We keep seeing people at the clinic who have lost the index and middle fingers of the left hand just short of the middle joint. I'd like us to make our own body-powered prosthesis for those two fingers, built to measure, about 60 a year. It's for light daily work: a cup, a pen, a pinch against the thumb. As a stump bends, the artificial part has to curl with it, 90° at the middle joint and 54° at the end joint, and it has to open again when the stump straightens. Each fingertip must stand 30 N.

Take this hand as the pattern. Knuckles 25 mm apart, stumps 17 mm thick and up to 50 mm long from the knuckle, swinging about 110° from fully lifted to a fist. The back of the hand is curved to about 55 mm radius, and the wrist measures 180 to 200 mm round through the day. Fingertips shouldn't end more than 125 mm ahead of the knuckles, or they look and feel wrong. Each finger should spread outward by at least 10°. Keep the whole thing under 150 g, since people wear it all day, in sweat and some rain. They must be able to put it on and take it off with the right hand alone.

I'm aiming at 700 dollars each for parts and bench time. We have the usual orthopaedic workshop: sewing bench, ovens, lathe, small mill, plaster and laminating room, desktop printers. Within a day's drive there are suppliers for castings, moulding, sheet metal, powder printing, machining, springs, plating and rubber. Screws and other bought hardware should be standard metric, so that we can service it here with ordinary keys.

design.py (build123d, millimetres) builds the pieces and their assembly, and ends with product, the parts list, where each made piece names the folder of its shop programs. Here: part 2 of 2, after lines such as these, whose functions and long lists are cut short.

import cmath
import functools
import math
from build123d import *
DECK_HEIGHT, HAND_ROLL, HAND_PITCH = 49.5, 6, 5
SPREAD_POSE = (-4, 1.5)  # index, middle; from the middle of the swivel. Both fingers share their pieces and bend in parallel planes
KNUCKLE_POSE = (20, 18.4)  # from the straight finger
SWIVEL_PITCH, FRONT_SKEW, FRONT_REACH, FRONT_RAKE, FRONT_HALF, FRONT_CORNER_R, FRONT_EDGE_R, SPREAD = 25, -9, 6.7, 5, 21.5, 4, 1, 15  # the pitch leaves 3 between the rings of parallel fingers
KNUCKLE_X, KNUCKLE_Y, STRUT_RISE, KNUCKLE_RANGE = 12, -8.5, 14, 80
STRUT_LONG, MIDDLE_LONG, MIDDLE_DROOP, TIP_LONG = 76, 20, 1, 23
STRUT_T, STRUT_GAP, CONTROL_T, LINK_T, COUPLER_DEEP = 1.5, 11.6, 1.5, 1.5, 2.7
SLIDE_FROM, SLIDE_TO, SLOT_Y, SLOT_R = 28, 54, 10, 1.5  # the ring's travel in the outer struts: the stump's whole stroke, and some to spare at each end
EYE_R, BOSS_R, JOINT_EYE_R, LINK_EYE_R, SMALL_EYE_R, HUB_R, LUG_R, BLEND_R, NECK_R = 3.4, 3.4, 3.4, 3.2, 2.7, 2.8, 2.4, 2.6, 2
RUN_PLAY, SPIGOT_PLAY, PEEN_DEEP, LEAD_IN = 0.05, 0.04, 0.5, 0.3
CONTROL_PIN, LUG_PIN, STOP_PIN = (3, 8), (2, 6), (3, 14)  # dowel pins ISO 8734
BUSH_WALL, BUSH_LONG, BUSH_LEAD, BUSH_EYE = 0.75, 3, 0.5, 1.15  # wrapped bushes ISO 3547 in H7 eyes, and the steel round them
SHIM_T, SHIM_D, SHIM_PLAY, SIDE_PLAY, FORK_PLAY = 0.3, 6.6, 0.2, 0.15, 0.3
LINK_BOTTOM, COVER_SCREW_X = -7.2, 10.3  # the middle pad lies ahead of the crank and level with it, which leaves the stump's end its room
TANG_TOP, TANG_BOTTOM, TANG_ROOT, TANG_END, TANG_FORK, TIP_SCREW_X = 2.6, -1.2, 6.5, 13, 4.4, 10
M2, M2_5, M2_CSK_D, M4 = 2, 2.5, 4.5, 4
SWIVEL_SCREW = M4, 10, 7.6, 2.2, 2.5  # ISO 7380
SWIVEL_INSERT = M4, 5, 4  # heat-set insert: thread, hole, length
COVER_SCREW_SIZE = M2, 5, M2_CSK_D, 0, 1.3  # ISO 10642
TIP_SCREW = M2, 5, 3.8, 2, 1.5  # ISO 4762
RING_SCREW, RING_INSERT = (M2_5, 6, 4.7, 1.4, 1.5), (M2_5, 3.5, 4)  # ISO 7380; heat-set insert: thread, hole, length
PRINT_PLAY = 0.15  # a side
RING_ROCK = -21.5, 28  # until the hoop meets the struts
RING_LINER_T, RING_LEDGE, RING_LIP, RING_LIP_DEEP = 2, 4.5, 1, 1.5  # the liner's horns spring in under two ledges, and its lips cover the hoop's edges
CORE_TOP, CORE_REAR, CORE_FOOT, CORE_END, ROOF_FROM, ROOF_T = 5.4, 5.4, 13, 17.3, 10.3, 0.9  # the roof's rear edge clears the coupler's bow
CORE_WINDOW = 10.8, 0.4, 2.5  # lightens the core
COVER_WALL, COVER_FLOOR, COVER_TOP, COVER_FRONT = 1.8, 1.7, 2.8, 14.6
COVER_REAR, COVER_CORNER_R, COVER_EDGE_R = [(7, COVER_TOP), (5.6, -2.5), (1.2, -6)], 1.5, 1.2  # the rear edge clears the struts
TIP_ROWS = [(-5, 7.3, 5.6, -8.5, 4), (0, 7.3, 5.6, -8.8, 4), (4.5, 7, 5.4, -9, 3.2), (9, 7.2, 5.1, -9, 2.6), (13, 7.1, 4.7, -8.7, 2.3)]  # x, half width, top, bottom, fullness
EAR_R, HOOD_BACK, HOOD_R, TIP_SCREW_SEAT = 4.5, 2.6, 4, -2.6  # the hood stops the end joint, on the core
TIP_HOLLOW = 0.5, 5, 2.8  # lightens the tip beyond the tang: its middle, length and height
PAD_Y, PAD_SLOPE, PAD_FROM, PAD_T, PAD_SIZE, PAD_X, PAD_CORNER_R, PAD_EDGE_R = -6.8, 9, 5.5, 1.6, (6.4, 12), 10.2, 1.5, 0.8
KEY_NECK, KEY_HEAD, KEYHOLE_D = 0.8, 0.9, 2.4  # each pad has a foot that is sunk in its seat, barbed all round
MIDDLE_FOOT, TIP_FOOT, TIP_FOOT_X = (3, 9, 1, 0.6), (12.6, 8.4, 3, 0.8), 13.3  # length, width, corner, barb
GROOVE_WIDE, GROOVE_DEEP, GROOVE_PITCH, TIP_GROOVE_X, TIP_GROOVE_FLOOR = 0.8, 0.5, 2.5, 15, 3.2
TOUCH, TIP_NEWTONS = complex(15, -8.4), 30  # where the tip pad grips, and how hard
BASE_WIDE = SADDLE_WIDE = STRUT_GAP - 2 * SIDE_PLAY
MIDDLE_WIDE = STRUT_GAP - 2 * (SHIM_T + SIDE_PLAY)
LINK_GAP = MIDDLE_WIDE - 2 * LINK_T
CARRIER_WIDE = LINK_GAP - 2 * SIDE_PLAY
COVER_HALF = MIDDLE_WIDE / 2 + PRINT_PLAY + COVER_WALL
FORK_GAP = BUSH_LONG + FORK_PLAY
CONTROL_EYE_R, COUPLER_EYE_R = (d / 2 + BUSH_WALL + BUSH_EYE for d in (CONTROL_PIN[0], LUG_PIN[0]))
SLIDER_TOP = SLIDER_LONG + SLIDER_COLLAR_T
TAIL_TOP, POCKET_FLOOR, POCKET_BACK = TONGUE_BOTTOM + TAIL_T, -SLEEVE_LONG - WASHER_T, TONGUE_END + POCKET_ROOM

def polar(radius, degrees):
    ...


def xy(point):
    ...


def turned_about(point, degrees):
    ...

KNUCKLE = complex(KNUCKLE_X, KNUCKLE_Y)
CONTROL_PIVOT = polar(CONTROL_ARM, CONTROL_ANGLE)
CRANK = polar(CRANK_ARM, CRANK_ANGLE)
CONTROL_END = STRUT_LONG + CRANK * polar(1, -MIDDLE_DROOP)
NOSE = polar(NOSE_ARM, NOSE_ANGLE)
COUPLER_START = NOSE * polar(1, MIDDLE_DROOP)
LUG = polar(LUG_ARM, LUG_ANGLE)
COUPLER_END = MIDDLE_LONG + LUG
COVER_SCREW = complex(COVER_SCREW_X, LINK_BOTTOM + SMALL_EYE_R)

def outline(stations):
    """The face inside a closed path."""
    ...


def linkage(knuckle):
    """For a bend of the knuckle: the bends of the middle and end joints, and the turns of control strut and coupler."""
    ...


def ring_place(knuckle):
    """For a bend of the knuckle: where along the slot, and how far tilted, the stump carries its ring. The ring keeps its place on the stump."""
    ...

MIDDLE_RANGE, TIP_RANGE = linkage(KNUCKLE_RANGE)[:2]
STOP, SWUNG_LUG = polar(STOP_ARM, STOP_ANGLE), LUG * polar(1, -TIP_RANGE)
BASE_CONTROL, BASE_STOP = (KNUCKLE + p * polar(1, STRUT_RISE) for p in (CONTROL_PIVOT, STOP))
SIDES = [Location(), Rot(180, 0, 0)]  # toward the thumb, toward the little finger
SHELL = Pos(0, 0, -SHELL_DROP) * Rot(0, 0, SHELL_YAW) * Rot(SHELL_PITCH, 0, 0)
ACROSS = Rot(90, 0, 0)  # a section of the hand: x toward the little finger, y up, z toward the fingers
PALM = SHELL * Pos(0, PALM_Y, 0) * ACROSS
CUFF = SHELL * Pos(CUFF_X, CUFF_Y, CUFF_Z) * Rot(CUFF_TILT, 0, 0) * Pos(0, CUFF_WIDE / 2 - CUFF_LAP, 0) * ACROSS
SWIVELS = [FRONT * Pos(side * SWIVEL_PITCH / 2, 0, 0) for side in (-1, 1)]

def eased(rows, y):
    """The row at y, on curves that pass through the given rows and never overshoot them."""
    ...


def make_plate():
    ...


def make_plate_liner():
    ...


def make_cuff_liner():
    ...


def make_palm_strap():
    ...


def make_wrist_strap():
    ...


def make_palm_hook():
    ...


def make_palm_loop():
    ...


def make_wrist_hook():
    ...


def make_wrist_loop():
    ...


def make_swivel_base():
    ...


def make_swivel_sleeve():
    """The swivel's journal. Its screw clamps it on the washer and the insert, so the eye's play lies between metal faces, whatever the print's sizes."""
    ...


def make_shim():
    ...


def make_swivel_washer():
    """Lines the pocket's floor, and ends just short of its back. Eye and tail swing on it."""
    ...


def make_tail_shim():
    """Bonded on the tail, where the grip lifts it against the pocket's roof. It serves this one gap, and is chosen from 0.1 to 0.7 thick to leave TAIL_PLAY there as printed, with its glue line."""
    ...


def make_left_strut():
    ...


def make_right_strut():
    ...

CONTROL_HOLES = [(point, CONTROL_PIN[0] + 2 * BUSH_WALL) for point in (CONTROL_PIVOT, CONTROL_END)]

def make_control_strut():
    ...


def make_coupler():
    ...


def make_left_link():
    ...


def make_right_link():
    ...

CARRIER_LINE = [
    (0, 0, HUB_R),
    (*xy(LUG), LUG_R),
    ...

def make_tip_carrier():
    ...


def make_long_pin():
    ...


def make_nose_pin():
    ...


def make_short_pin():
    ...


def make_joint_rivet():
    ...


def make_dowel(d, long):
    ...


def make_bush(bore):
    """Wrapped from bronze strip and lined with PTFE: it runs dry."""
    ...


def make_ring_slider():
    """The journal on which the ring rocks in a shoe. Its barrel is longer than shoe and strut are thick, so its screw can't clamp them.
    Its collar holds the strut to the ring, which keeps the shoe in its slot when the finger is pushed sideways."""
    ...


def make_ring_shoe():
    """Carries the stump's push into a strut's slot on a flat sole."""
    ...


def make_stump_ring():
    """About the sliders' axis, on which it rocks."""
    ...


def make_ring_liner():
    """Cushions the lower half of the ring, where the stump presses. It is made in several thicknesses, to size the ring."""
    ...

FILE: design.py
def make_middle_core():
    """Drops in between the links, and guides control strut and coupler in its slot. The tips of the cover's screws hold it."""
    with BuildPart() as core:
        with BuildSketch() as side:
            Polygon((CORE_REAR, LINK_BOTTOM), (CORE_FOOT, LINK_BOTTOM), (CORE_END, 0), (CORE_END, CORE_TOP), (CORE_REAR, CORE_TOP), align=None)
            fillet(side.vertices().group_by(Axis.Y)[-1].sort_by(Axis.X)[0], COVER_CORNER_R)
            with Locations((MIDDLE_LONG, 0)):  # the swing of the tip carrier
                add(outline([(0, 0, HUB_R + 0.7), (*xy(SWUNG_LUG), LUG_R + 0.4), (*xy(LUG), LUG_R + 1)]), mode=Mode.SUBTRACT)
            with Locations(CORE_WINDOW[:2]):
                Circle(CORE_WINDOW[2], mode=Mode.SUBTRACT)
            SlotCenterPoint((CRANK.real, LINK_BOTTOM), xy(CRANK), CONTROL_HOLES[1][1] + 2 * FORK_PLAY, mode=Mode.SUBTRACT)  # the control strut's bush
            with Locations(xy(COVER_SCREW)):
                Circle(M2 / 2 + PRINT_PLAY, mode=Mode.SUBTRACT)
        extrude(amount=LINK_GAP / 2 - PRINT_PLAY, both=True)
        with BuildSketch():
            roof = CORE_TOP - ROOF_T
            Polygon((0, -12), (MIDDLE_LONG, -12), (MIDDLE_LONG, FORK_PLAY), (ROOF_FROM + 1.5, roof), (ROOF_FROM, roof), (ROOF_FROM, 9), (0, 9), align=None)
        extrude(amount=CONTROL_T / 2 + FORK_PLAY, both=True, mode=Mode.SUBTRACT)
    return core.part


def make_foot(long, wide, corner, barb, room=False):
    """A pad's foot, from the pad's back toward -z, or the room for it."""
    with BuildPart() as foot:
        with BuildSketch():
            RectangleRounded(long, wide, corner)
        extrude(amount=-KEY_NECK)
        with BuildSketch(Plane.XY.offset(-KEY_NECK)):
            RectangleRounded(long + 2 * barb, wide + 2 * barb, corner + barb)
        extrude(amount=-KEY_HEAD)
        if not room:
            chamfer(foot.edges().group_by(Axis.Z)[0], KEY_HEAD / 2)
    return foot.part


MIDDLE_PAD_BACK = Pos(PAD_X, LINK_BOTTOM - COVER_FLOOR) * ACROSS


def make_middle_cover():
    floor = LINK_BOTTOM - COVER_FLOOR
    with BuildPart() as cover:
        with BuildSketch() as side:
            Polygon((COVER_REAR[-1][0], floor), (COVER_FRONT - 1.2, floor), (COVER_FRONT, -1), (COVER_FRONT, COVER_TOP), *COVER_REAR, align=None)
            fillet(side.vertices().filter_by(lambda v: v.Y > floor + 1), COVER_CORNER_R)
        extrude(amount=COVER_HALF, both=True)
        fillet(cover.edges().filter_by(Axis.X).group_by(Axis.Y)[0], COVER_EDGE_R)
        with Locations((0, LINK_BOTTOM, 0)):
            Box(3 * COVER_FRONT, COVER_FRONT, MIDDLE_WIDE + 2 * PRINT_PLAY, align=(Align.CENTER, Align.MIN, Align.CENTER), mode=Mode.SUBTRACT)
        with Locations((CRANK.real, floor, 0)):  # the floor ends ahead of the crank, and is notched for the control strut
            Box(2 * (LUG_R + 2 * FORK_PLAY), COVER_FRONT, MIDDLE_WIDE + 2 * PRINT_PLAY, mode=Mode.SUBTRACT)
            Box(2 * (CONTROL_EYE_R + FORK_PLAY), COVER_FRONT, CONTROL_T + 2 * FORK_PLAY, mode=Mode.SUBTRACT)
        with Locations(xy(MIDDLE_LONG + SWUNG_LUG)):  # and for the coupler's eye
            Cylinder(COUPLER_EYE_R + FORK_PLAY + PRINT_PLAY, LINK_T + 2 * FORK_PLAY, mode=Mode.SUBTRACT)
        with Locations(*[Pos(*xy(COVER_SCREW)) * side * Pos(0, 0, COVER_HALF) for side in SIDES]):
            CounterSinkHole(M2 / 2 + PRINT_PLAY, M2_CSK_D / 2, counter_sink_angle=90)
        add(MIDDLE_PAD_BACK * make_foot(*MIDDLE_FOOT, room=True), mode=Mode.SUBTRACT)
    return cover.part


def make_middle_pad():
    """Its back on z = 0. Its foot goes through the cover's floor, and is shut in there by links and core."""
    with BuildPart() as pad:
        with BuildSketch():
            RectangleRounded(*PAD_SIZE, PAD_CORNER_R)
        extrude(amount=PAD_T)
        fillet(pad.edges().group_by(Axis.Z)[-1], PAD_EDGE_R)
        with Locations(*[(side * GROOVE_PITCH / 2, 0, PAD_T) for side in (-1, 1)]):
            Cylinder(GROOVE_DEEP, 2 * PAD_SIZE[1], rotation=(90, 0, 0), mode=Mode.SUBTRACT)
        add(make_foot(*MIDDLE_FOOT))
    return pad.part


def tip_section(x, half, top, bottom, fullness):
    turns = [k * math.pi / 12 for k in range(24)]
    rays = [(math.sin(t), math.cos(t), (abs(math.sin(t)) ** fullness + abs(math.cos(t)) ** fullness) ** (-1 / fullness)) for t in turns]
    points = [Vector(x, (top + bottom) / 2 - (top - bottom) / 2 * c * r, half * s * r) for s, c, r in rays]
    return Wire([Edge.make_spline(points, periodic=True)])


@functools.cache
def tip_skin():
    """Shell and pad as one body, which ends in a dome."""
    x, half, top, bottom, fullness = TIP_ROWS[-1]
    rows, middle = [eased(TIP_ROWS, k) for k in range(TIP_ROWS[0][0], x + 1, 2)], (top + bottom) / 2
    for angle in range(14, 85, 14):
        size = math.cos(math.radians(angle))
        rows.append((x + (TIP_LONG - x) * math.sin(math.radians(angle)), half * size, middle + (top - middle) * size, middle + (bottom - middle) * size, 2 + (fullness - 2) * size))
    return Solid.make_loft([tip_section(*row) for row in rows])


PAD_BACK = Pos(0, PAD_Y, 0) * Rot(0, 0, PAD_SLOPE) * ACROSS  # z points into the pad
TIP_SCREW_HEAD = Pos(TIP_SCREW_X, TIP_SCREW_SEAT) * ACROSS


def make_fingertip():
    with BuildPart() as tip:
        add(tip_skin())
        split(bisect_by=Plane(PAD_BACK), keep=Keep.BOTTOM)
        with BuildSketch():  # ears that clear the middle cover as the tip curls
            add(outline([(-HOOD_BACK, 8, 0), (-HOOD_BACK, EAR_R - 0.5, 0), (0, 0, EAR_R), (6, -12, 0), (30, -12, 0), (30, 8, 0)]))
        extrude(amount=STRUT_GAP, both=True, mode=Mode.INTERSECT)
        with BuildSketch():
            add(outline([(-8, HOOD_R, 0), (-8, -12, 0), (HOOD_R, -12, 0), (0, 0, HOOD_R)]))
        extrude(amount=MIDDLE_WIDE / 2 + FORK_PLAY, both=True, mode=Mode.SUBTRACT)
        with BuildSketch():  # the tang's socket
            add(outline([(x, y, r + PRINT_PLAY) for x, y, r in CARRIER_LINE]))
        extrude(amount=CARRIER_WIDE / 2 + PRINT_PLAY, both=True, mode=Mode.SUBTRACT)
        with Locations((TANG_END, TIP_HOLLOW[0])):
            Box(2 * TIP_HOLLOW[1], TIP_HOLLOW[2], CARRIER_WIDE - 2 * LEAD_IN, mode=Mode.SUBTRACT)
        with Locations(xy(LUG)):  # the coupler's eye
            Cylinder(COUPLER_EYE_R + FORK_PLAY, FORK_GAP, mode=Mode.SUBTRACT)
        with Locations(TIP_SCREW_HEAD):
            Cylinder(M2 / 2 + PRINT_PLAY, 2 * (TANG_BOTTOM - TIP_SCREW_SEAT), mode=Mode.SUBTRACT)
            Cylinder(TIP_SCREW[2] / 2 + 2 * PRINT_PLAY, -PAD_Y, align=(Align.CENTER, Align.CENTER, Align.MIN), mode=Mode.SUBTRACT)
        add(PAD_BACK * Pos(TIP_FOOT_X, 0) * make_foot(*TIP_FOOT, room=True), mode=Mode.SUBTRACT)
    return tip.part


def make_tip_pad():
    """Its back on z = 0, its foot below."""
    with BuildPart() as pad:
        add(PAD_BACK.inverse() * tip_skin())
        split(bisect_by=Plane.XY, keep=Keep.TOP)
        split(bisect_by=Plane(Pos(PAD_FROM, 0) * Rot(0, 60, 0)), keep=Keep.TOP)
        with Locations(*[(TIP_GROOVE_X + k * GROOVE_PITCH, 0, TIP_GROOVE_FLOOR) for k in (-1, 0, 1)]):
            Box(GROOVE_WIDE, 2 * STRUT_GAP, PAD_T, align=(Align.CENTER, Align.CENTER, Align.MIN), mode=Mode.SUBTRACT)
        with Locations((TIP_FOOT_X, 0)):
            add(make_foot(*TIP_FOOT))
        with Locations(((PAD_BACK.inverse() * TIP_SCREW_HEAD * Pos(0, 0, TIP_SCREW[3])).position.X, 0, 0)):  # room for the screw's head, and a way for its key
            Cylinder(TIP_SCREW[2] / 2 + FORK_PLAY, 2 * PAD_T, align=(Align.CENTER, Align.CENTER, Align.MAX), mode=Mode.SUBTRACT)
            Hole(KEYHOLE_D / 2)
    return pad.part


def make_screw(d, length, head_d, head_high, socket, head="cap"):
    with BuildPart() as screw:
        with BuildSketch(Plane.XZ):
            with BuildLine():
                under = (d - head_d) / 2 if head == "countersunk" else 0
                shank = Polyline((0, -length), (d * 0.38, -length), (d / 2, d * 0.12 - length), (d / 2, under), (head_d / 2, 0))
                if head == "button":
                    Line((head_d / 2, 0), (head_d / 2, 0.3))
                    RadiusArc((head_d / 2, 0.3), (socket * 0.62, head_high), -head_d * 0.55)
                    Polyline((socket * 0.62, head_high), (0, head_high), shank @ 0)
                elif head == "cap":
                    Polyline((head_d / 2, 0), (head_d / 2, head_high - 0.2), (head_d / 2 - 0.2, head_high), (0, head_high), shank @ 0)
                else:
                    Polyline((head_d / 2, 0), (0, 0), shank @ 0)
            make_face()
        revolve(axis=Axis.Z)
        with BuildSketch(Plane.XY.offset(head_high)):
            RegularPolygon(socket / 2, 6, major_radius=False)
        extrude(amount=-socket * 0.6, mode=Mode.SUBTRACT)
    return screw.part


def make_insert(thread, d, long):
    with BuildPart() as insert:
        Cylinder(d / 2, long, align=(Align.CENTER, Align.CENTER, Align.MAX))
        Hole(thread / 2)
    return insert.part


if __name__ == "__main__":
    middle_poses, tip_poses, control_turns, coupler_turns = zip(*map(linkage, KNUCKLE_POSE))
    slide_poses, rock_poses = zip(*map(ring_place, KNUCKLE_POSE))
    worn = Pos(0, 0, DECK_HEIGHT) * Rot(0, HAND_ROLL, 0) * Rot(HAND_PITCH, 0, 0)
    seats = [worn * swivel for swivel in SWIVELS]
    bases = [seat * Rot(0, 0, spread - 90) * ACROSS for seat, spread in zip(seats, SPREAD_POSE)]
    drives = [base * turned_about(KNUCKLE, STRUT_RISE - bend) for base, bend in zip(bases, KNUCKLE_POSE)]
    controls = [drive * turned_about(CONTROL_PIVOT * polar(1, bend), turn) * Pos(*xy(-CONTROL_PIVOT)) for drive, bend, turn in zip(drives, KNUCKLE_POSE, control_turns)]
    middles = [drive * turned_about(complex(STRUT_LONG), -MIDDLE_DROOP - bend) for drive, bend in zip(drives, middle_poses)]
    couplers = [middle * turned_about(COUPLER_START * polar(1, bend), turn) * Pos(*xy(-COUPLER_START)) for middle, bend, turn in zip(middles, middle_poses, coupler_turns)]
    tips = [middle * turned_about(complex(MIDDLE_LONG), -bend) for middle, bend in zip(middles, tip_poses)]
    slides = [drive * Pos(slide, SLOT_Y) for drive, slide in zip(drives, slide_poses)]
    rings = [slide * Rot(0, 0, rock) for slide, rock in zip(slides, rock_poses)]
    saddles = [place * side * Pos(0, 0, SADDLE_WIDE / 2) for place in rings for side in SIDES]

    plate, plate_liner, cuff_liner, palm_strap, wrist_strap = make_plate(), make_plate_liner(), make_cuff_liner(), make_palm_strap(), make_wrist_strap()
    palm_hook, palm_loop, wrist_hook, wrist_loop = make_palm_hook(), make_palm_loop(), make_wrist_hook(), make_wrist_loop()
    base, sleeve, washer, tail_shim, shim = make_swivel_base(), make_swivel_sleeve(), make_swivel_washer(), make_tail_shim(), make_shim()
    left_strut, right_strut, control_strut, left_link, right_link = make_left_strut(), make_right_strut(), make_control_strut(), make_left_link(), make_right_link()
    coupler, carrier, long_pin, nose_pin, short_pin, rivet = make_coupler(), make_tip_carrier(), make_long_pin(), make_nose_pin(), make_short_pin(), make_joint_rivet()
    ring, ring_liner, slider, shoe = make_stump_ring(), make_ring_liner(), make_ring_slider(), make_ring_shoe()
    core, cover, middle_pad, fingertip, tip_pad = make_middle_core(), make_middle_cover(), make_middle_pad(), make_fingertip(), make_tip_pad()
    swivel_screw, swivel_insert, ring_screw, ring_insert = make_screw(*SWIVEL_SCREW, "button"), make_insert(*SWIVEL_INSERT), make_screw(*RING_SCREW, "button"), make_insert(*RING_INSERT)
    cover_screw, tip_screw = make_screw(*COVER_SCREW_SIZE, "countersunk"), make_screw(*TIP_SCREW)
    control_pin, lug_pin, stop_pin = make_dowel(*CONTROL_PIN), make_dowel(*LUG_PIN), make_dowel(*STOP_PIN)
    control_bush, lug_bush = make_bush(CONTROL_PIN[0]), make_bush(LUG_PIN[0])

    assembly = Compound(children=[
        worn * plate,  # Dorsal plate-1
        worn * SHELL * plate_liner,  # Plate liner-1
        worn * CUFF * cuff_liner,  # Cuff liner-1
        worn * PALM * palm_strap,  # Palm strap-1
        worn * CUFF * wrist_strap,  # Wrist strap-1
        worn * PALM * palm_hook,  # Palm hook tape-1
        worn * PALM * palm_loop,  # Palm loop tape-1
        worn * CUFF * wrist_hook,  # Wrist hook tape-1
        worn * CUFF * wrist_loop,  # Wrist loop tape-1
        *[seat * Pos(0, 0, POCKET_FLOOR) * swivel_insert for seat in seats],  # Swivel insert
        *[seat * Pos(0, 0, POCKET_FLOOR) * washer for seat in seats],  # Swivel washer
        *[seat * sleeve for seat in seats],  # Swivel sleeve
        *[seat * swivel_screw for seat in seats],  # Swivel screw
        *[place * base for place in bases],  # Swivel base
        *[place * Pos(0, TAIL_TOP) * Rot(-90, 0, 0) * tail_shim for place in bases],  # Tail shim
        *[place * Pos(*xy(BASE_STOP)) * stop_pin for place in bases],  # Stop pin
        *[place * Pos(*xy(BASE_CONTROL)) * control_pin for place in bases],  # Control pin
        *[place * Pos(0, 0, STRUT_GAP / 2) * left_strut for place in drives],  # Left strut
        *[place * Pos(0, 0, -STRUT_GAP / 2) * right_strut for place in drives],  # Right strut
        *[place * long_pin for place in drives],  # Long pin
        *[place * Pos(*xy(STRUT_LONG + NOSE)) * nose_pin for place in drives],  # Nose pin
        *[place * ring for place in rings],  # Stump ring
        *[place * ring_liner for place in rings],  # Ring liner
        *[place * ring_insert for place in saddles],  # Ring insert
        *[place * slider for place in saddles],  # Ring slider
        *[place * side * Pos(0, 0, STRUT_GAP / 2) * shoe for place in slides for side in SIDES],  # Ring shoe
        *[place * Pos(0, 0, SLIDER_TOP) * ring_screw for place in saddles],  # Ring screw
        *[place * Pos(0, 0, -CONTROL_T / 2) * control_strut for place in controls],  # Control strut
        *[place * Pos(*xy(point)) * control_bush for place in controls for point in (CONTROL_PIVOT, CONTROL_END)],  # Control bush
        *[place * Pos(0, 0, LINK_GAP / 2) * left_link for place in middles],  # Left middle link
        *[place * Pos(0, 0, -LINK_GAP / 2) * right_link for place in middles],  # Right middle link
        *[place * side * Pos(0, 0, MIDDLE_WIDE / 2) * Rot(180, 0, 0) * rivet for place in middles for side in SIDES],  # Joint rivet
        *[place * side * Pos(0, 0, MIDDLE_WIDE / 2) * shim for place in middles for side in SIDES],  # Shim
        *[place * Pos(*xy(point)) * short_pin for place in middles for point in (CRANK, complex(MIDDLE_LONG))],  # Short pin
        *[place * core for place in middles],  # Middle core
        *[place * cover for place in middles],  # Middle cover
        *[place * Pos(*xy(COVER_SCREW)) * side * Pos(0, 0, COVER_HALF) * cover_screw for place in middles for side in SIDES],  # Cover screw
        *[place * MIDDLE_PAD_BACK * middle_pad for place in middles],  # Middle pad
        *[place * Pos(0, 0, -LINK_T / 2) * coupler for place in couplers],  # Coupler
        *[place * Pos(*xy(COUPLER_END)) * lug_bush for place in couplers],  # Lug bush
        *[place * carrier for place in tips],  # Tip carrier
        *[place * Pos(*xy(LUG)) * lug_pin for place in tips],  # Lug pin
        *[place * fingertip for place in tips],  # Fingertip
        *[place * TIP_SCREW_HEAD * tip_screw for place in tips],  # Tip screw
        *[place * PAD_BACK * tip_pad for place in tips],  # Tip pad
    ])

    def point(place, at=0j):
        return list((place * Pos(*xy(at))).position)

    def way(place, x, y, z):
        return list((place * Pos(x, y, z)).position - place.position)

    def made(folder, material, finish, **more):
        return {"folder": folder, "material": material, "finish": finish, **more}

    def put(copies, direction, travel):
        return {"put": copies if isinstance(copies, list) else [copies], "from": direction, "travel": travel}

    def dowel(d, long):
        return {"bought": f"dowel pin ISO 8734 {d:g} x {long:g}, hardened stainless C1", "material": DOWEL_STEEL, "finish": "stainless steel", "grams": round(math.pi * d**2 / 4 * long * 7.7 / 1000, 2)}

    def bush(bore):
        name = f"wrapped bush ISO 3547 {bore:g} x {bore + 2 * BUSH_WALL:g} x {BUSH_LONG:g}, bronze with a PTFE lining"
        return {"bought": name, "material": "phosphor bronze", "finish": "bronze", "grams": round(math.pi * (bore + BUSH_WALL) * BUSH_WALL * BUSH_LONG * 7.5 / 1000, 2)}

    NYLON, HARD_SHEET, BAR = "PA12", "stainless spring steel 301", "stainless steel 304"
    PIN_BAR = "stainless steel 304"  # rivet stock: bright drawn bar to EN 10088-3, 400 MPa yield and 25% stretch. Journals are hard-chromed against galling, and the ends left bare to peen
    DOWEL_STEEL = "stainless steel 420"
    BLACK, POLISHED, CLOTH = "#2a2a2d plastic", "polished stainless steel", "black fabric"
    bodies, joins, joints, stops, loops, order, fitting = {"plate": ["Dorsal plate-1"]}, [], [], [], [], [], []
    spread_ranges = [[-SPREAD - pose, SPREAD - pose] for pose in SPREAD_POSE]
    FINGERS = ("index", "middle")

    for k, finger in enumerate(FINGERS):
        n, first, second = k + 1, 2 * k + 1, 2 * k + 2
        struts, links = [f"Left strut-{n}", f"Right strut-{n}"], [f"Left middle link-{n}", f"Right middle link-{n}"]
        frame_pins, stump_ring = [f"Long pin-{n}", f"Nose pin-{n}"], f"Stump ring-{n}"
        short_pins, rivets, shims, bushes, inserts, sliders, shoes, ring_screws, cover_screws = (
            [f"{name}-{first}", f"{name}-{second}"] for name in ("Short pin", "Joint rivet", "Shim", "Control bush", "Ring insert", "Ring slider", "Ring shoe", "Ring screw", "Cover screw"))
        knuckle_range, middle_range, tip_range = ([-pose[k], end - pose[k]] for pose, end in ((KNUCKLE_POSE, KNUCKLE_RANGE), (middle_poses, MIDDLE_RANGE), (tip_poses, TIP_RANGE)))
        slide_range, rock_range = [end - slide_poses[k] for end in (SLIDE_FROM, SLIDE_TO)], [end - rock_poses[k] for end in RING_ROCK]
        thumbward, across, up = way(bases[k], 0, 0, 1), way(bases[k], 0, 0, -1), way(bases[k], 0, 1, 0)
        outward = thumbward, across
        bodies |= {
            f"{finger} base": [f"Swivel base-{n}", f"Tail shim-{n}", f"Stop pin-{n}", f"Control pin-{n}"],
            f"{finger} struts": [*struts, *frame_pins],
            f"{finger} ring": [stump_ring, f"Ring liner-{n}", *inserts, *sliders, *ring_screws],
            f"{finger} left shoe": [shoes[0]],
            f"{finger} right shoe": [shoes[1]],
            f"{finger} control strut": [f"Control strut-{n}", *bushes],
            f"{finger} phalanx": [*links, *rivets, *short_pins, *shims, f"Middle core-{n}", f"Middle cover-{n}", *cover_screws, f"Middle pad-{n}"],
            f"{finger} coupler": [f"Coupler-{n}", f"Lug bush-{n}"],
            f"{finger} tip": [f"Tip carrier-{n}", f"Lug pin-{n}", f"Fingertip-{n}", f"Tip screw-{n}", f"Tip pad-{n}"],
        }
        joins += [
            [f"Tail shim-{n}", f"Swivel base-{n}", "glue"],  # toughened two-part epoxy, on the film's roughened face: the shim slides under load
            *[[f"{pin} pin-{n}", f"{piece}-{n}", "glue"] for pin, piece in (("Stop", "Swivel base"), ("Control", "Swivel base"), ("Lug", "Tip carrier"))],  # retaining compound, which also seals the holes
            *[[copy, f"Control strut-{n}", "press"] for copy in bushes],
            [f"Lug bush-{n}", f"Coupler-{n}", "press"],
            [f"Swivel insert-{n}", "Dorsal plate-1", "press"],  # set with heat
            *[[pin, plate_name, "stake"] for pins, plates in ((frame_pins, struts), (short_pins, links)) for pin in pins for plate_name in plates],
            *[[pin, link, "stake"] for pin, link in zip(rivets, links)],
            *[[insert, stump_ring, "press"] for insert in inserts],  # set with heat
            [f"Ring liner-{n}", stump_ring, "snap"],
            [f"Middle pad-{n}", f"Middle cover-{n}", "snap"],
            [f"Tip pad-{n}", f"Fingertip-{n}", "snap"],
        ]
        hinge = {"type": "hinge", "axis": across}
        slide = {"type": "slide", "on": f"{finger} struts", "at": point(rings[k]), "axis": way(drives[k], 1, 0, 0), "range": slide_range}
        # Spread, knuckle and ring run free: "hand" is the wearer's stump, which moves and holds them
        joints += [
            {"name": f"{finger} spread", "type": "hinge", "on": "plate", "moves": f"{finger} base", "at": point(bases[k], KNUCKLE_Y * 1j), "axis": up, "range": spread_ranges[k], "holds_by": "hand",
             "after": {f"{FINGERS[1 - k]} spread": spread_ranges[1 - k][1 - k]}},  # a finger swings inward as far as its neighbour gives way
            {"name": f"{finger} knuckle", **hinge, "on": f"{finger} base", "moves": f"{finger} struts", "at": point(drives[k]), "range": knuckle_range, "holds_by": "hand", "lifted": True},
            {"name": f"{finger} ring slide", **slide, "moves": f"{finger} left shoe", "holds_by": "hand"},
            {"name": f"{finger} ring rock", "type": "hinge", "on": f"{finger} left shoe", "moves": f"{finger} ring", "at": point(rings[k]), "axis": thumbward, "range": rock_range, "holds_by": "hand"},
            {"name": f"{finger} shoe slide", **slide, "moves": f"{finger} right shoe"},
            {"name": f"{finger} middle joint", **hinge, "on": f"{finger} struts", "moves": f"{finger} phalanx", "at": point(middles[k]), "range": middle_range},
            {"name": f"{finger} end joint", **hinge, "on": f"{finger} phalanx", "moves": f"{finger} tip", "at": point(tips[k]), "range": tip_range},
            {"name": f"{finger} control pivot", **hinge, "on": f"{finger} base", "moves": f"{finger} control strut", "at": point(bases[k], BASE_CONTROL)},
            {"name": f"{finger} coupler pivot", **hinge, "on": f"{finger} struts", "moves": f"{finger} coupler", "at": point(couplers[k], COUPLER_START)},
        ]
        stops += [
            *[{"joint": f"{finger} spread", "at": end, "between": [f"Swivel base-{n}", "Dorsal plate-1"]} for end in spread_ranges[k]],
            {"joint": f"{finger} knuckle", "at": knuckle_range[0], "between": [struts[0], f"Stop pin-{n}"]},
            {"joint": f"{finger} knuckle", "at": knuckle_range[1], "between": [links[0], f"Nose pin-{n}"]},
            *[{"joint": f"{finger} middle joint", "at": end, "between": [links[0], f"Nose pin-{n}"]} for end in middle_range],
            {"joint": f"{finger} end joint", "at": tip_range[0], "between": [f"Fingertip-{n}", f"Middle core-{n}"]},
            *[{"joint": f"{finger} {name} slide", "at": end, "between": [shoes[i], struts[i]]} for i, name in enumerate(("ring", "shoe")) for end in slide_range],
        ]
        loops += [
            {"between": [f"{finger} control strut", f"{finger} phalanx"], "at": point(middles[k], CRANK), "axis": across},
            {"between": [f"{finger} coupler", f"{finger} tip"], "at": point(tips[k], LUG), "axis": across},
            {"between": [f"{finger} ring", f"{finger} right shoe"], "at": point(rings[k]), "axis": across},
        ]
        order += [
            *[{"group": f"{finger} {side} side", "steps": [{"put": [links[i]]}, put(shims[i], outward[i], 5), put(struts[i], outward[i], 5), put(rivets[i], outward[i], 10)]} for i, side in enumerate(("left", "right"))],
            {"group": f"{finger} control", "steps": [{"put": [f"Control strut-{n}"]}, put(bushes, across, 5)]},
            {"group": f"{finger} coupling", "steps": [{"put": [f"Coupler-{n}"]}, put(f"Lug bush-{n}", across, 5)]},
            {"group": f"{finger} root", "steps": [
                {"put": [f"Swivel base-{n}"]}, put(f"Tail shim-{n}", up, 10), put(f"Stop pin-{n}", thumbward, 20), put(f"@{finger} control", up, 15), put(f"Control pin-{n}", thumbward, 20)]},
            {"group": f"{finger} end", "steps": [{"put": [f"Tip carrier-{n}"]}, put(f"@{finger} coupling", way(tips[k], -1, 0, 0), 20), put(f"Lug pin-{n}", thumbward, 15)]},
            {"group": f"{finger} cover", "steps": [{"put": [f"Middle cover-{n}"]}, put(f"Middle pad-{n}", way(middles[k], 0, -1, 0), 10)]},
            {"group": f"{finger} hoop", "steps": [
                {"put": [stump_ring]}, *[put(inserts[i], outward[i], 10) for i in (0, 1)],
                {"put": [f"Ring liner-{n}"], "path": [way(rings[k], 0, RING_LINER_T + RING_LIP_DEEP + PRINT_PLAY, 0), way(rings[k], 20, 0, 0)]}]},
            {"group": f"{finger} finger", "steps": [  # the four pins are peened into the right side first, and so stand fast for what follows
                {"put": [f"@{finger} right side"]}, put([*frame_pins, *short_pins], thumbward, 20),
                put(f"@{finger} root", thumbward, 30), put(f"@{finger} end", thumbward, 30), put(f"@{finger} left side", thumbward, 15),
                put(f"Middle core-{n}", way(middles[k], 0, 1, 0), 25), put(f"@{finger} cover", way(middles[k], 0, -1, 0), 20), *[put(cover_screws[i], outward[i], 10) for i in (0, 1)],
                put(f"Fingertip-{n}", way(tips[k], 1, 0, 0), 25), put(f"Tip screw-{n}", way(tips[k], 0, -1, 0), 15), put(f"Tip pad-{n}", way(tips[k] * PAD_BACK, 0, 0, 1), 10),
                put(f"@{finger} hoop", way(rings[k], 0, -1, 0), 25), *[put(pair[i], outward[i], 10) for i in (0, 1) for pair in (shoes, sliders, ring_screws)]]},
        ]
        fitting += [put(f"Swivel insert-{n}", up, 15), put(f"Swivel washer-{n}", way(seats[k], 0, -1, 0), 30), put(f"@{finger} finger", way(bases[k], 1, 0, 0), 30),
                    put(f"Swivel sleeve-{n}", up, 10), put(f"Swivel screw-{n}", up, 15)]

    def both(joint, index, middle):
        return {f"index {joint}": index, f"middle {joint}": middle}

    def bent(*bends):
        """The knuckles so far bent."""
        values = [[now - posed for now, posed in zip((bend, *ring_place(bend)), (pose, *ring_place(pose)))] for bend, pose in zip(bends, KNUCKLE_POSE)]
        return {f"{finger} {joint}": value for finger, row in zip(FINGERS, values) for joint, value in zip(("knuckle", "ring slide", "ring rock"), row)}

    frames = {"Palm": PALM, "Wrist": CUFF}
    straight, grip, fist = 0, KNUCKLE_RANGE / 2, KNUCKLE_RANGE
    product = {
        "name": "Two-finger partial hand prosthesis",
        "yearly": 60,
        "pieces": {
            "Dorsal plate": made("dorsal_plate", NYLON, BLACK),
            "Plate liner": made("plate_liner", "foam", "black foam"),
            "Cuff liner": made("cuff_liner", "foam", "black foam"),
            "Palm strap": made("palm_strap", "fabric", CLOTH),
            "Wrist strap": made("wrist_strap", "fabric", CLOTH),
            "Palm hook tape": made("palm_hook", "fabric", CLOTH),
            "Palm loop tape": made("palm_loop", "fabric", CLOTH),
            "Wrist hook tape": made("wrist_hook", "fabric", CLOTH),
            "Wrist loop tape": made("wrist_loop", "fabric", CLOTH),
            "Swivel base": made("swivel_base", "aluminium 6061-T6", "black anodised"),
            "Swivel sleeve": made("swivel_sleeve", BAR, "stainless steel"),
            "Swivel washer": made("swivel_washer", HARD_SHEET, "stainless steel"),
            "Tail shim": made("tail_shim", "PET", "white plastic"),
            "Shim": made("shim", "PTFE", "white plastic"),
            "Left strut": made("left_strut", HARD_SHEET, POLISHED),
            "Right strut": made("right_strut", HARD_SHEET, POLISHED),
            "Control strut": made("control_strut", HARD_SHEET, POLISHED),
            "Left middle link": made("left_link", HARD_SHEET, POLISHED),
            "Right middle link": made("right_link", HARD_SHEET, POLISHED),
            "Coupler": made("coupler", HARD_SHEET, POLISHED),
            "Tip carrier": made("tip_carrier", "aluminium 6061-T6", "aluminium"),
            "Long pin": made("long_pin", PIN_BAR, "hard chrome", set=True),
            "Nose pin": made("nose_pin", PIN_BAR, "hard chrome", set=True),
            "Short pin": made("short_pin", PIN_BAR, "hard chrome", set=True),
            "Joint rivet": made("joint_rivet", PIN_BAR, "hard chrome", set=True),
            "Ring slider": made("ring_slider", "aluminium 6061-T6", "black anodised"),
            "Ring shoe": made("ring_shoe", "acetal (POM)", BLACK),
            "Stump ring": made("stump_ring", NYLON, BLACK),
            "Ring liner": made("ring_liner", "silicone", "black rubber"),
            "Middle core": made("middle_core", NYLON, BLACK),
            "Middle cover": made("middle_cover", NYLON, BLACK),
            "Fingertip": made("fingertip", NYLON, BLACK),
            "Middle pad": made("middle_pad", "silicone", "black rubber"),
            "Tip pad": made("tip_pad", "silicone", "black rubber"),
            "Swivel screw": {"bought": "ISO7380 M4x10", "material": BAR, "finish": "stainless steel"},
            "Swivel insert": {"bought": "INSERT M4x4", "material": "brass C360", "finish": "brass"},
            "Cover screw": {"bought": "ISO10642 M2x5", "material": BAR, "finish": "stainless steel"},
            "Tip screw": {"bought": "ISO4762 M2x5", "material": BAR, "finish": "stainless steel"},
            "Ring screw": {"bought": "ISO7380 M2.5x6", "material": BAR, "finish": "stainless steel"},
            "Ring insert": {"bought": "INSERT M2.5x4", "material": "brass C360", "finish": "brass"},
            "Control pin": dowel(*CONTROL_PIN),
            "Lug pin": dowel(*LUG_PIN),
            "Stop pin": dowel(*STOP_PIN),
            "Control bush": bush(CONTROL_PIN[0]),
            "Lug bush": bush(LUG_PIN[0]),
        },
        "bodies": bodies,
        "joins": [
            *joins,
            *[[f"{name} liner-1", "Dorsal plate-1", "glue"] for name in ("Plate", "Cuff")],  # self-adhesive all over; peeled off and renewed at a service
            *[[f"{name} strap-1", "Dorsal plate-1", "sew"] for name in ("Palm", "Wrist")],  # each is sewn to itself, in a loop round the plate's bar
            *[[f"{name} {half} tape-1", f"{name} strap-1", "sew"] for name in ("Palm", "Wrist") for half in ("hook", "loop")],  # hook and loop close on each other by hand
        ],
        "joints": joints,
        "stops": stops,
        "loops": loops,
        "order": [
            *order,
            {"put": ["Dorsal plate-1"]},
            *fitting,
            put("Plate liner-1", way(worn * SHELL, 0, 0, -1), 20),
            put("Cuff liner-1", way(worn * CUFF, 0, -1, 0), 30),
            *[step for name in ("Palm", "Wrist") for step in (  # the tapes are sewn on while the strap lies flat
                {"group": f"{name.lower()} strap", "steps": [{"put": [f"{name} strap-1"]}, *[put(f"{name} {half} tape-1", way(worn * frames[name], 0, 0, -1), 30) for half in ("loop", "hook")]]},
                {"put": [f"@{name.lower()} strap"], "in_place": "threaded"})],
        ],
        "show": [
            {"move": bent(straight, straight), "seconds": 0.5},
            {"move": both("spread", spread_ranges[0][0], spread_ranges[1][1]), "seconds": 0.7},
            {"move": both("spread", -SPREAD_POSE[0], -SPREAD_POSE[1]), "seconds": 0.7},
            {"move": bent(grip, grip), "seconds": 0.8},
            {"move": bent(fist, fist), "seconds": 0.7},
            {"move": bent(grip, fist), "seconds": 0.5},
            {"move": bent(straight, fist), "seconds": 0.5},
            {"move": bent(KNUCKLE_POSE[0], grip), "seconds": 0.5},
            {"move": bent(grip, KNUCKLE_POSE[1]), "seconds": 0.5},
            {"move": bent(*KNUCKLE_POSE) | both("spread", 0, 0), "seconds": 0.8},
        ],
        "drives": [],  # none: the wearer's stumps work the fingers through their rings
        "stands": False,
        "mounted": ["Dorsal plate-1"],  # strapped to the back of the wearer's hand
        "tools": [{"on": f"Tip pad-{k + 1}", "at": point(tips[k], TOUCH), "payload_kg": TIP_NEWTONS / 10} for k in range(2)],
        "spec": {
            "grams": 115,
            "loads": [{"on": f"Tip pad-{k + 1}", "newtons": TIP_NEWTONS, "at": point(tips[k], TOUCH), "way": way(tips[k] * PAD_BACK, 0, 0, -1)} for k in range(2)],
            "work": [{"drive": f"{finger} knuckle", "by": "finger", "out": f"{finger} {joint}", "travel": travel} for finger in FINGERS for joint, travel in (("middle joint", 90), ("end joint", 54))],
        },
    }
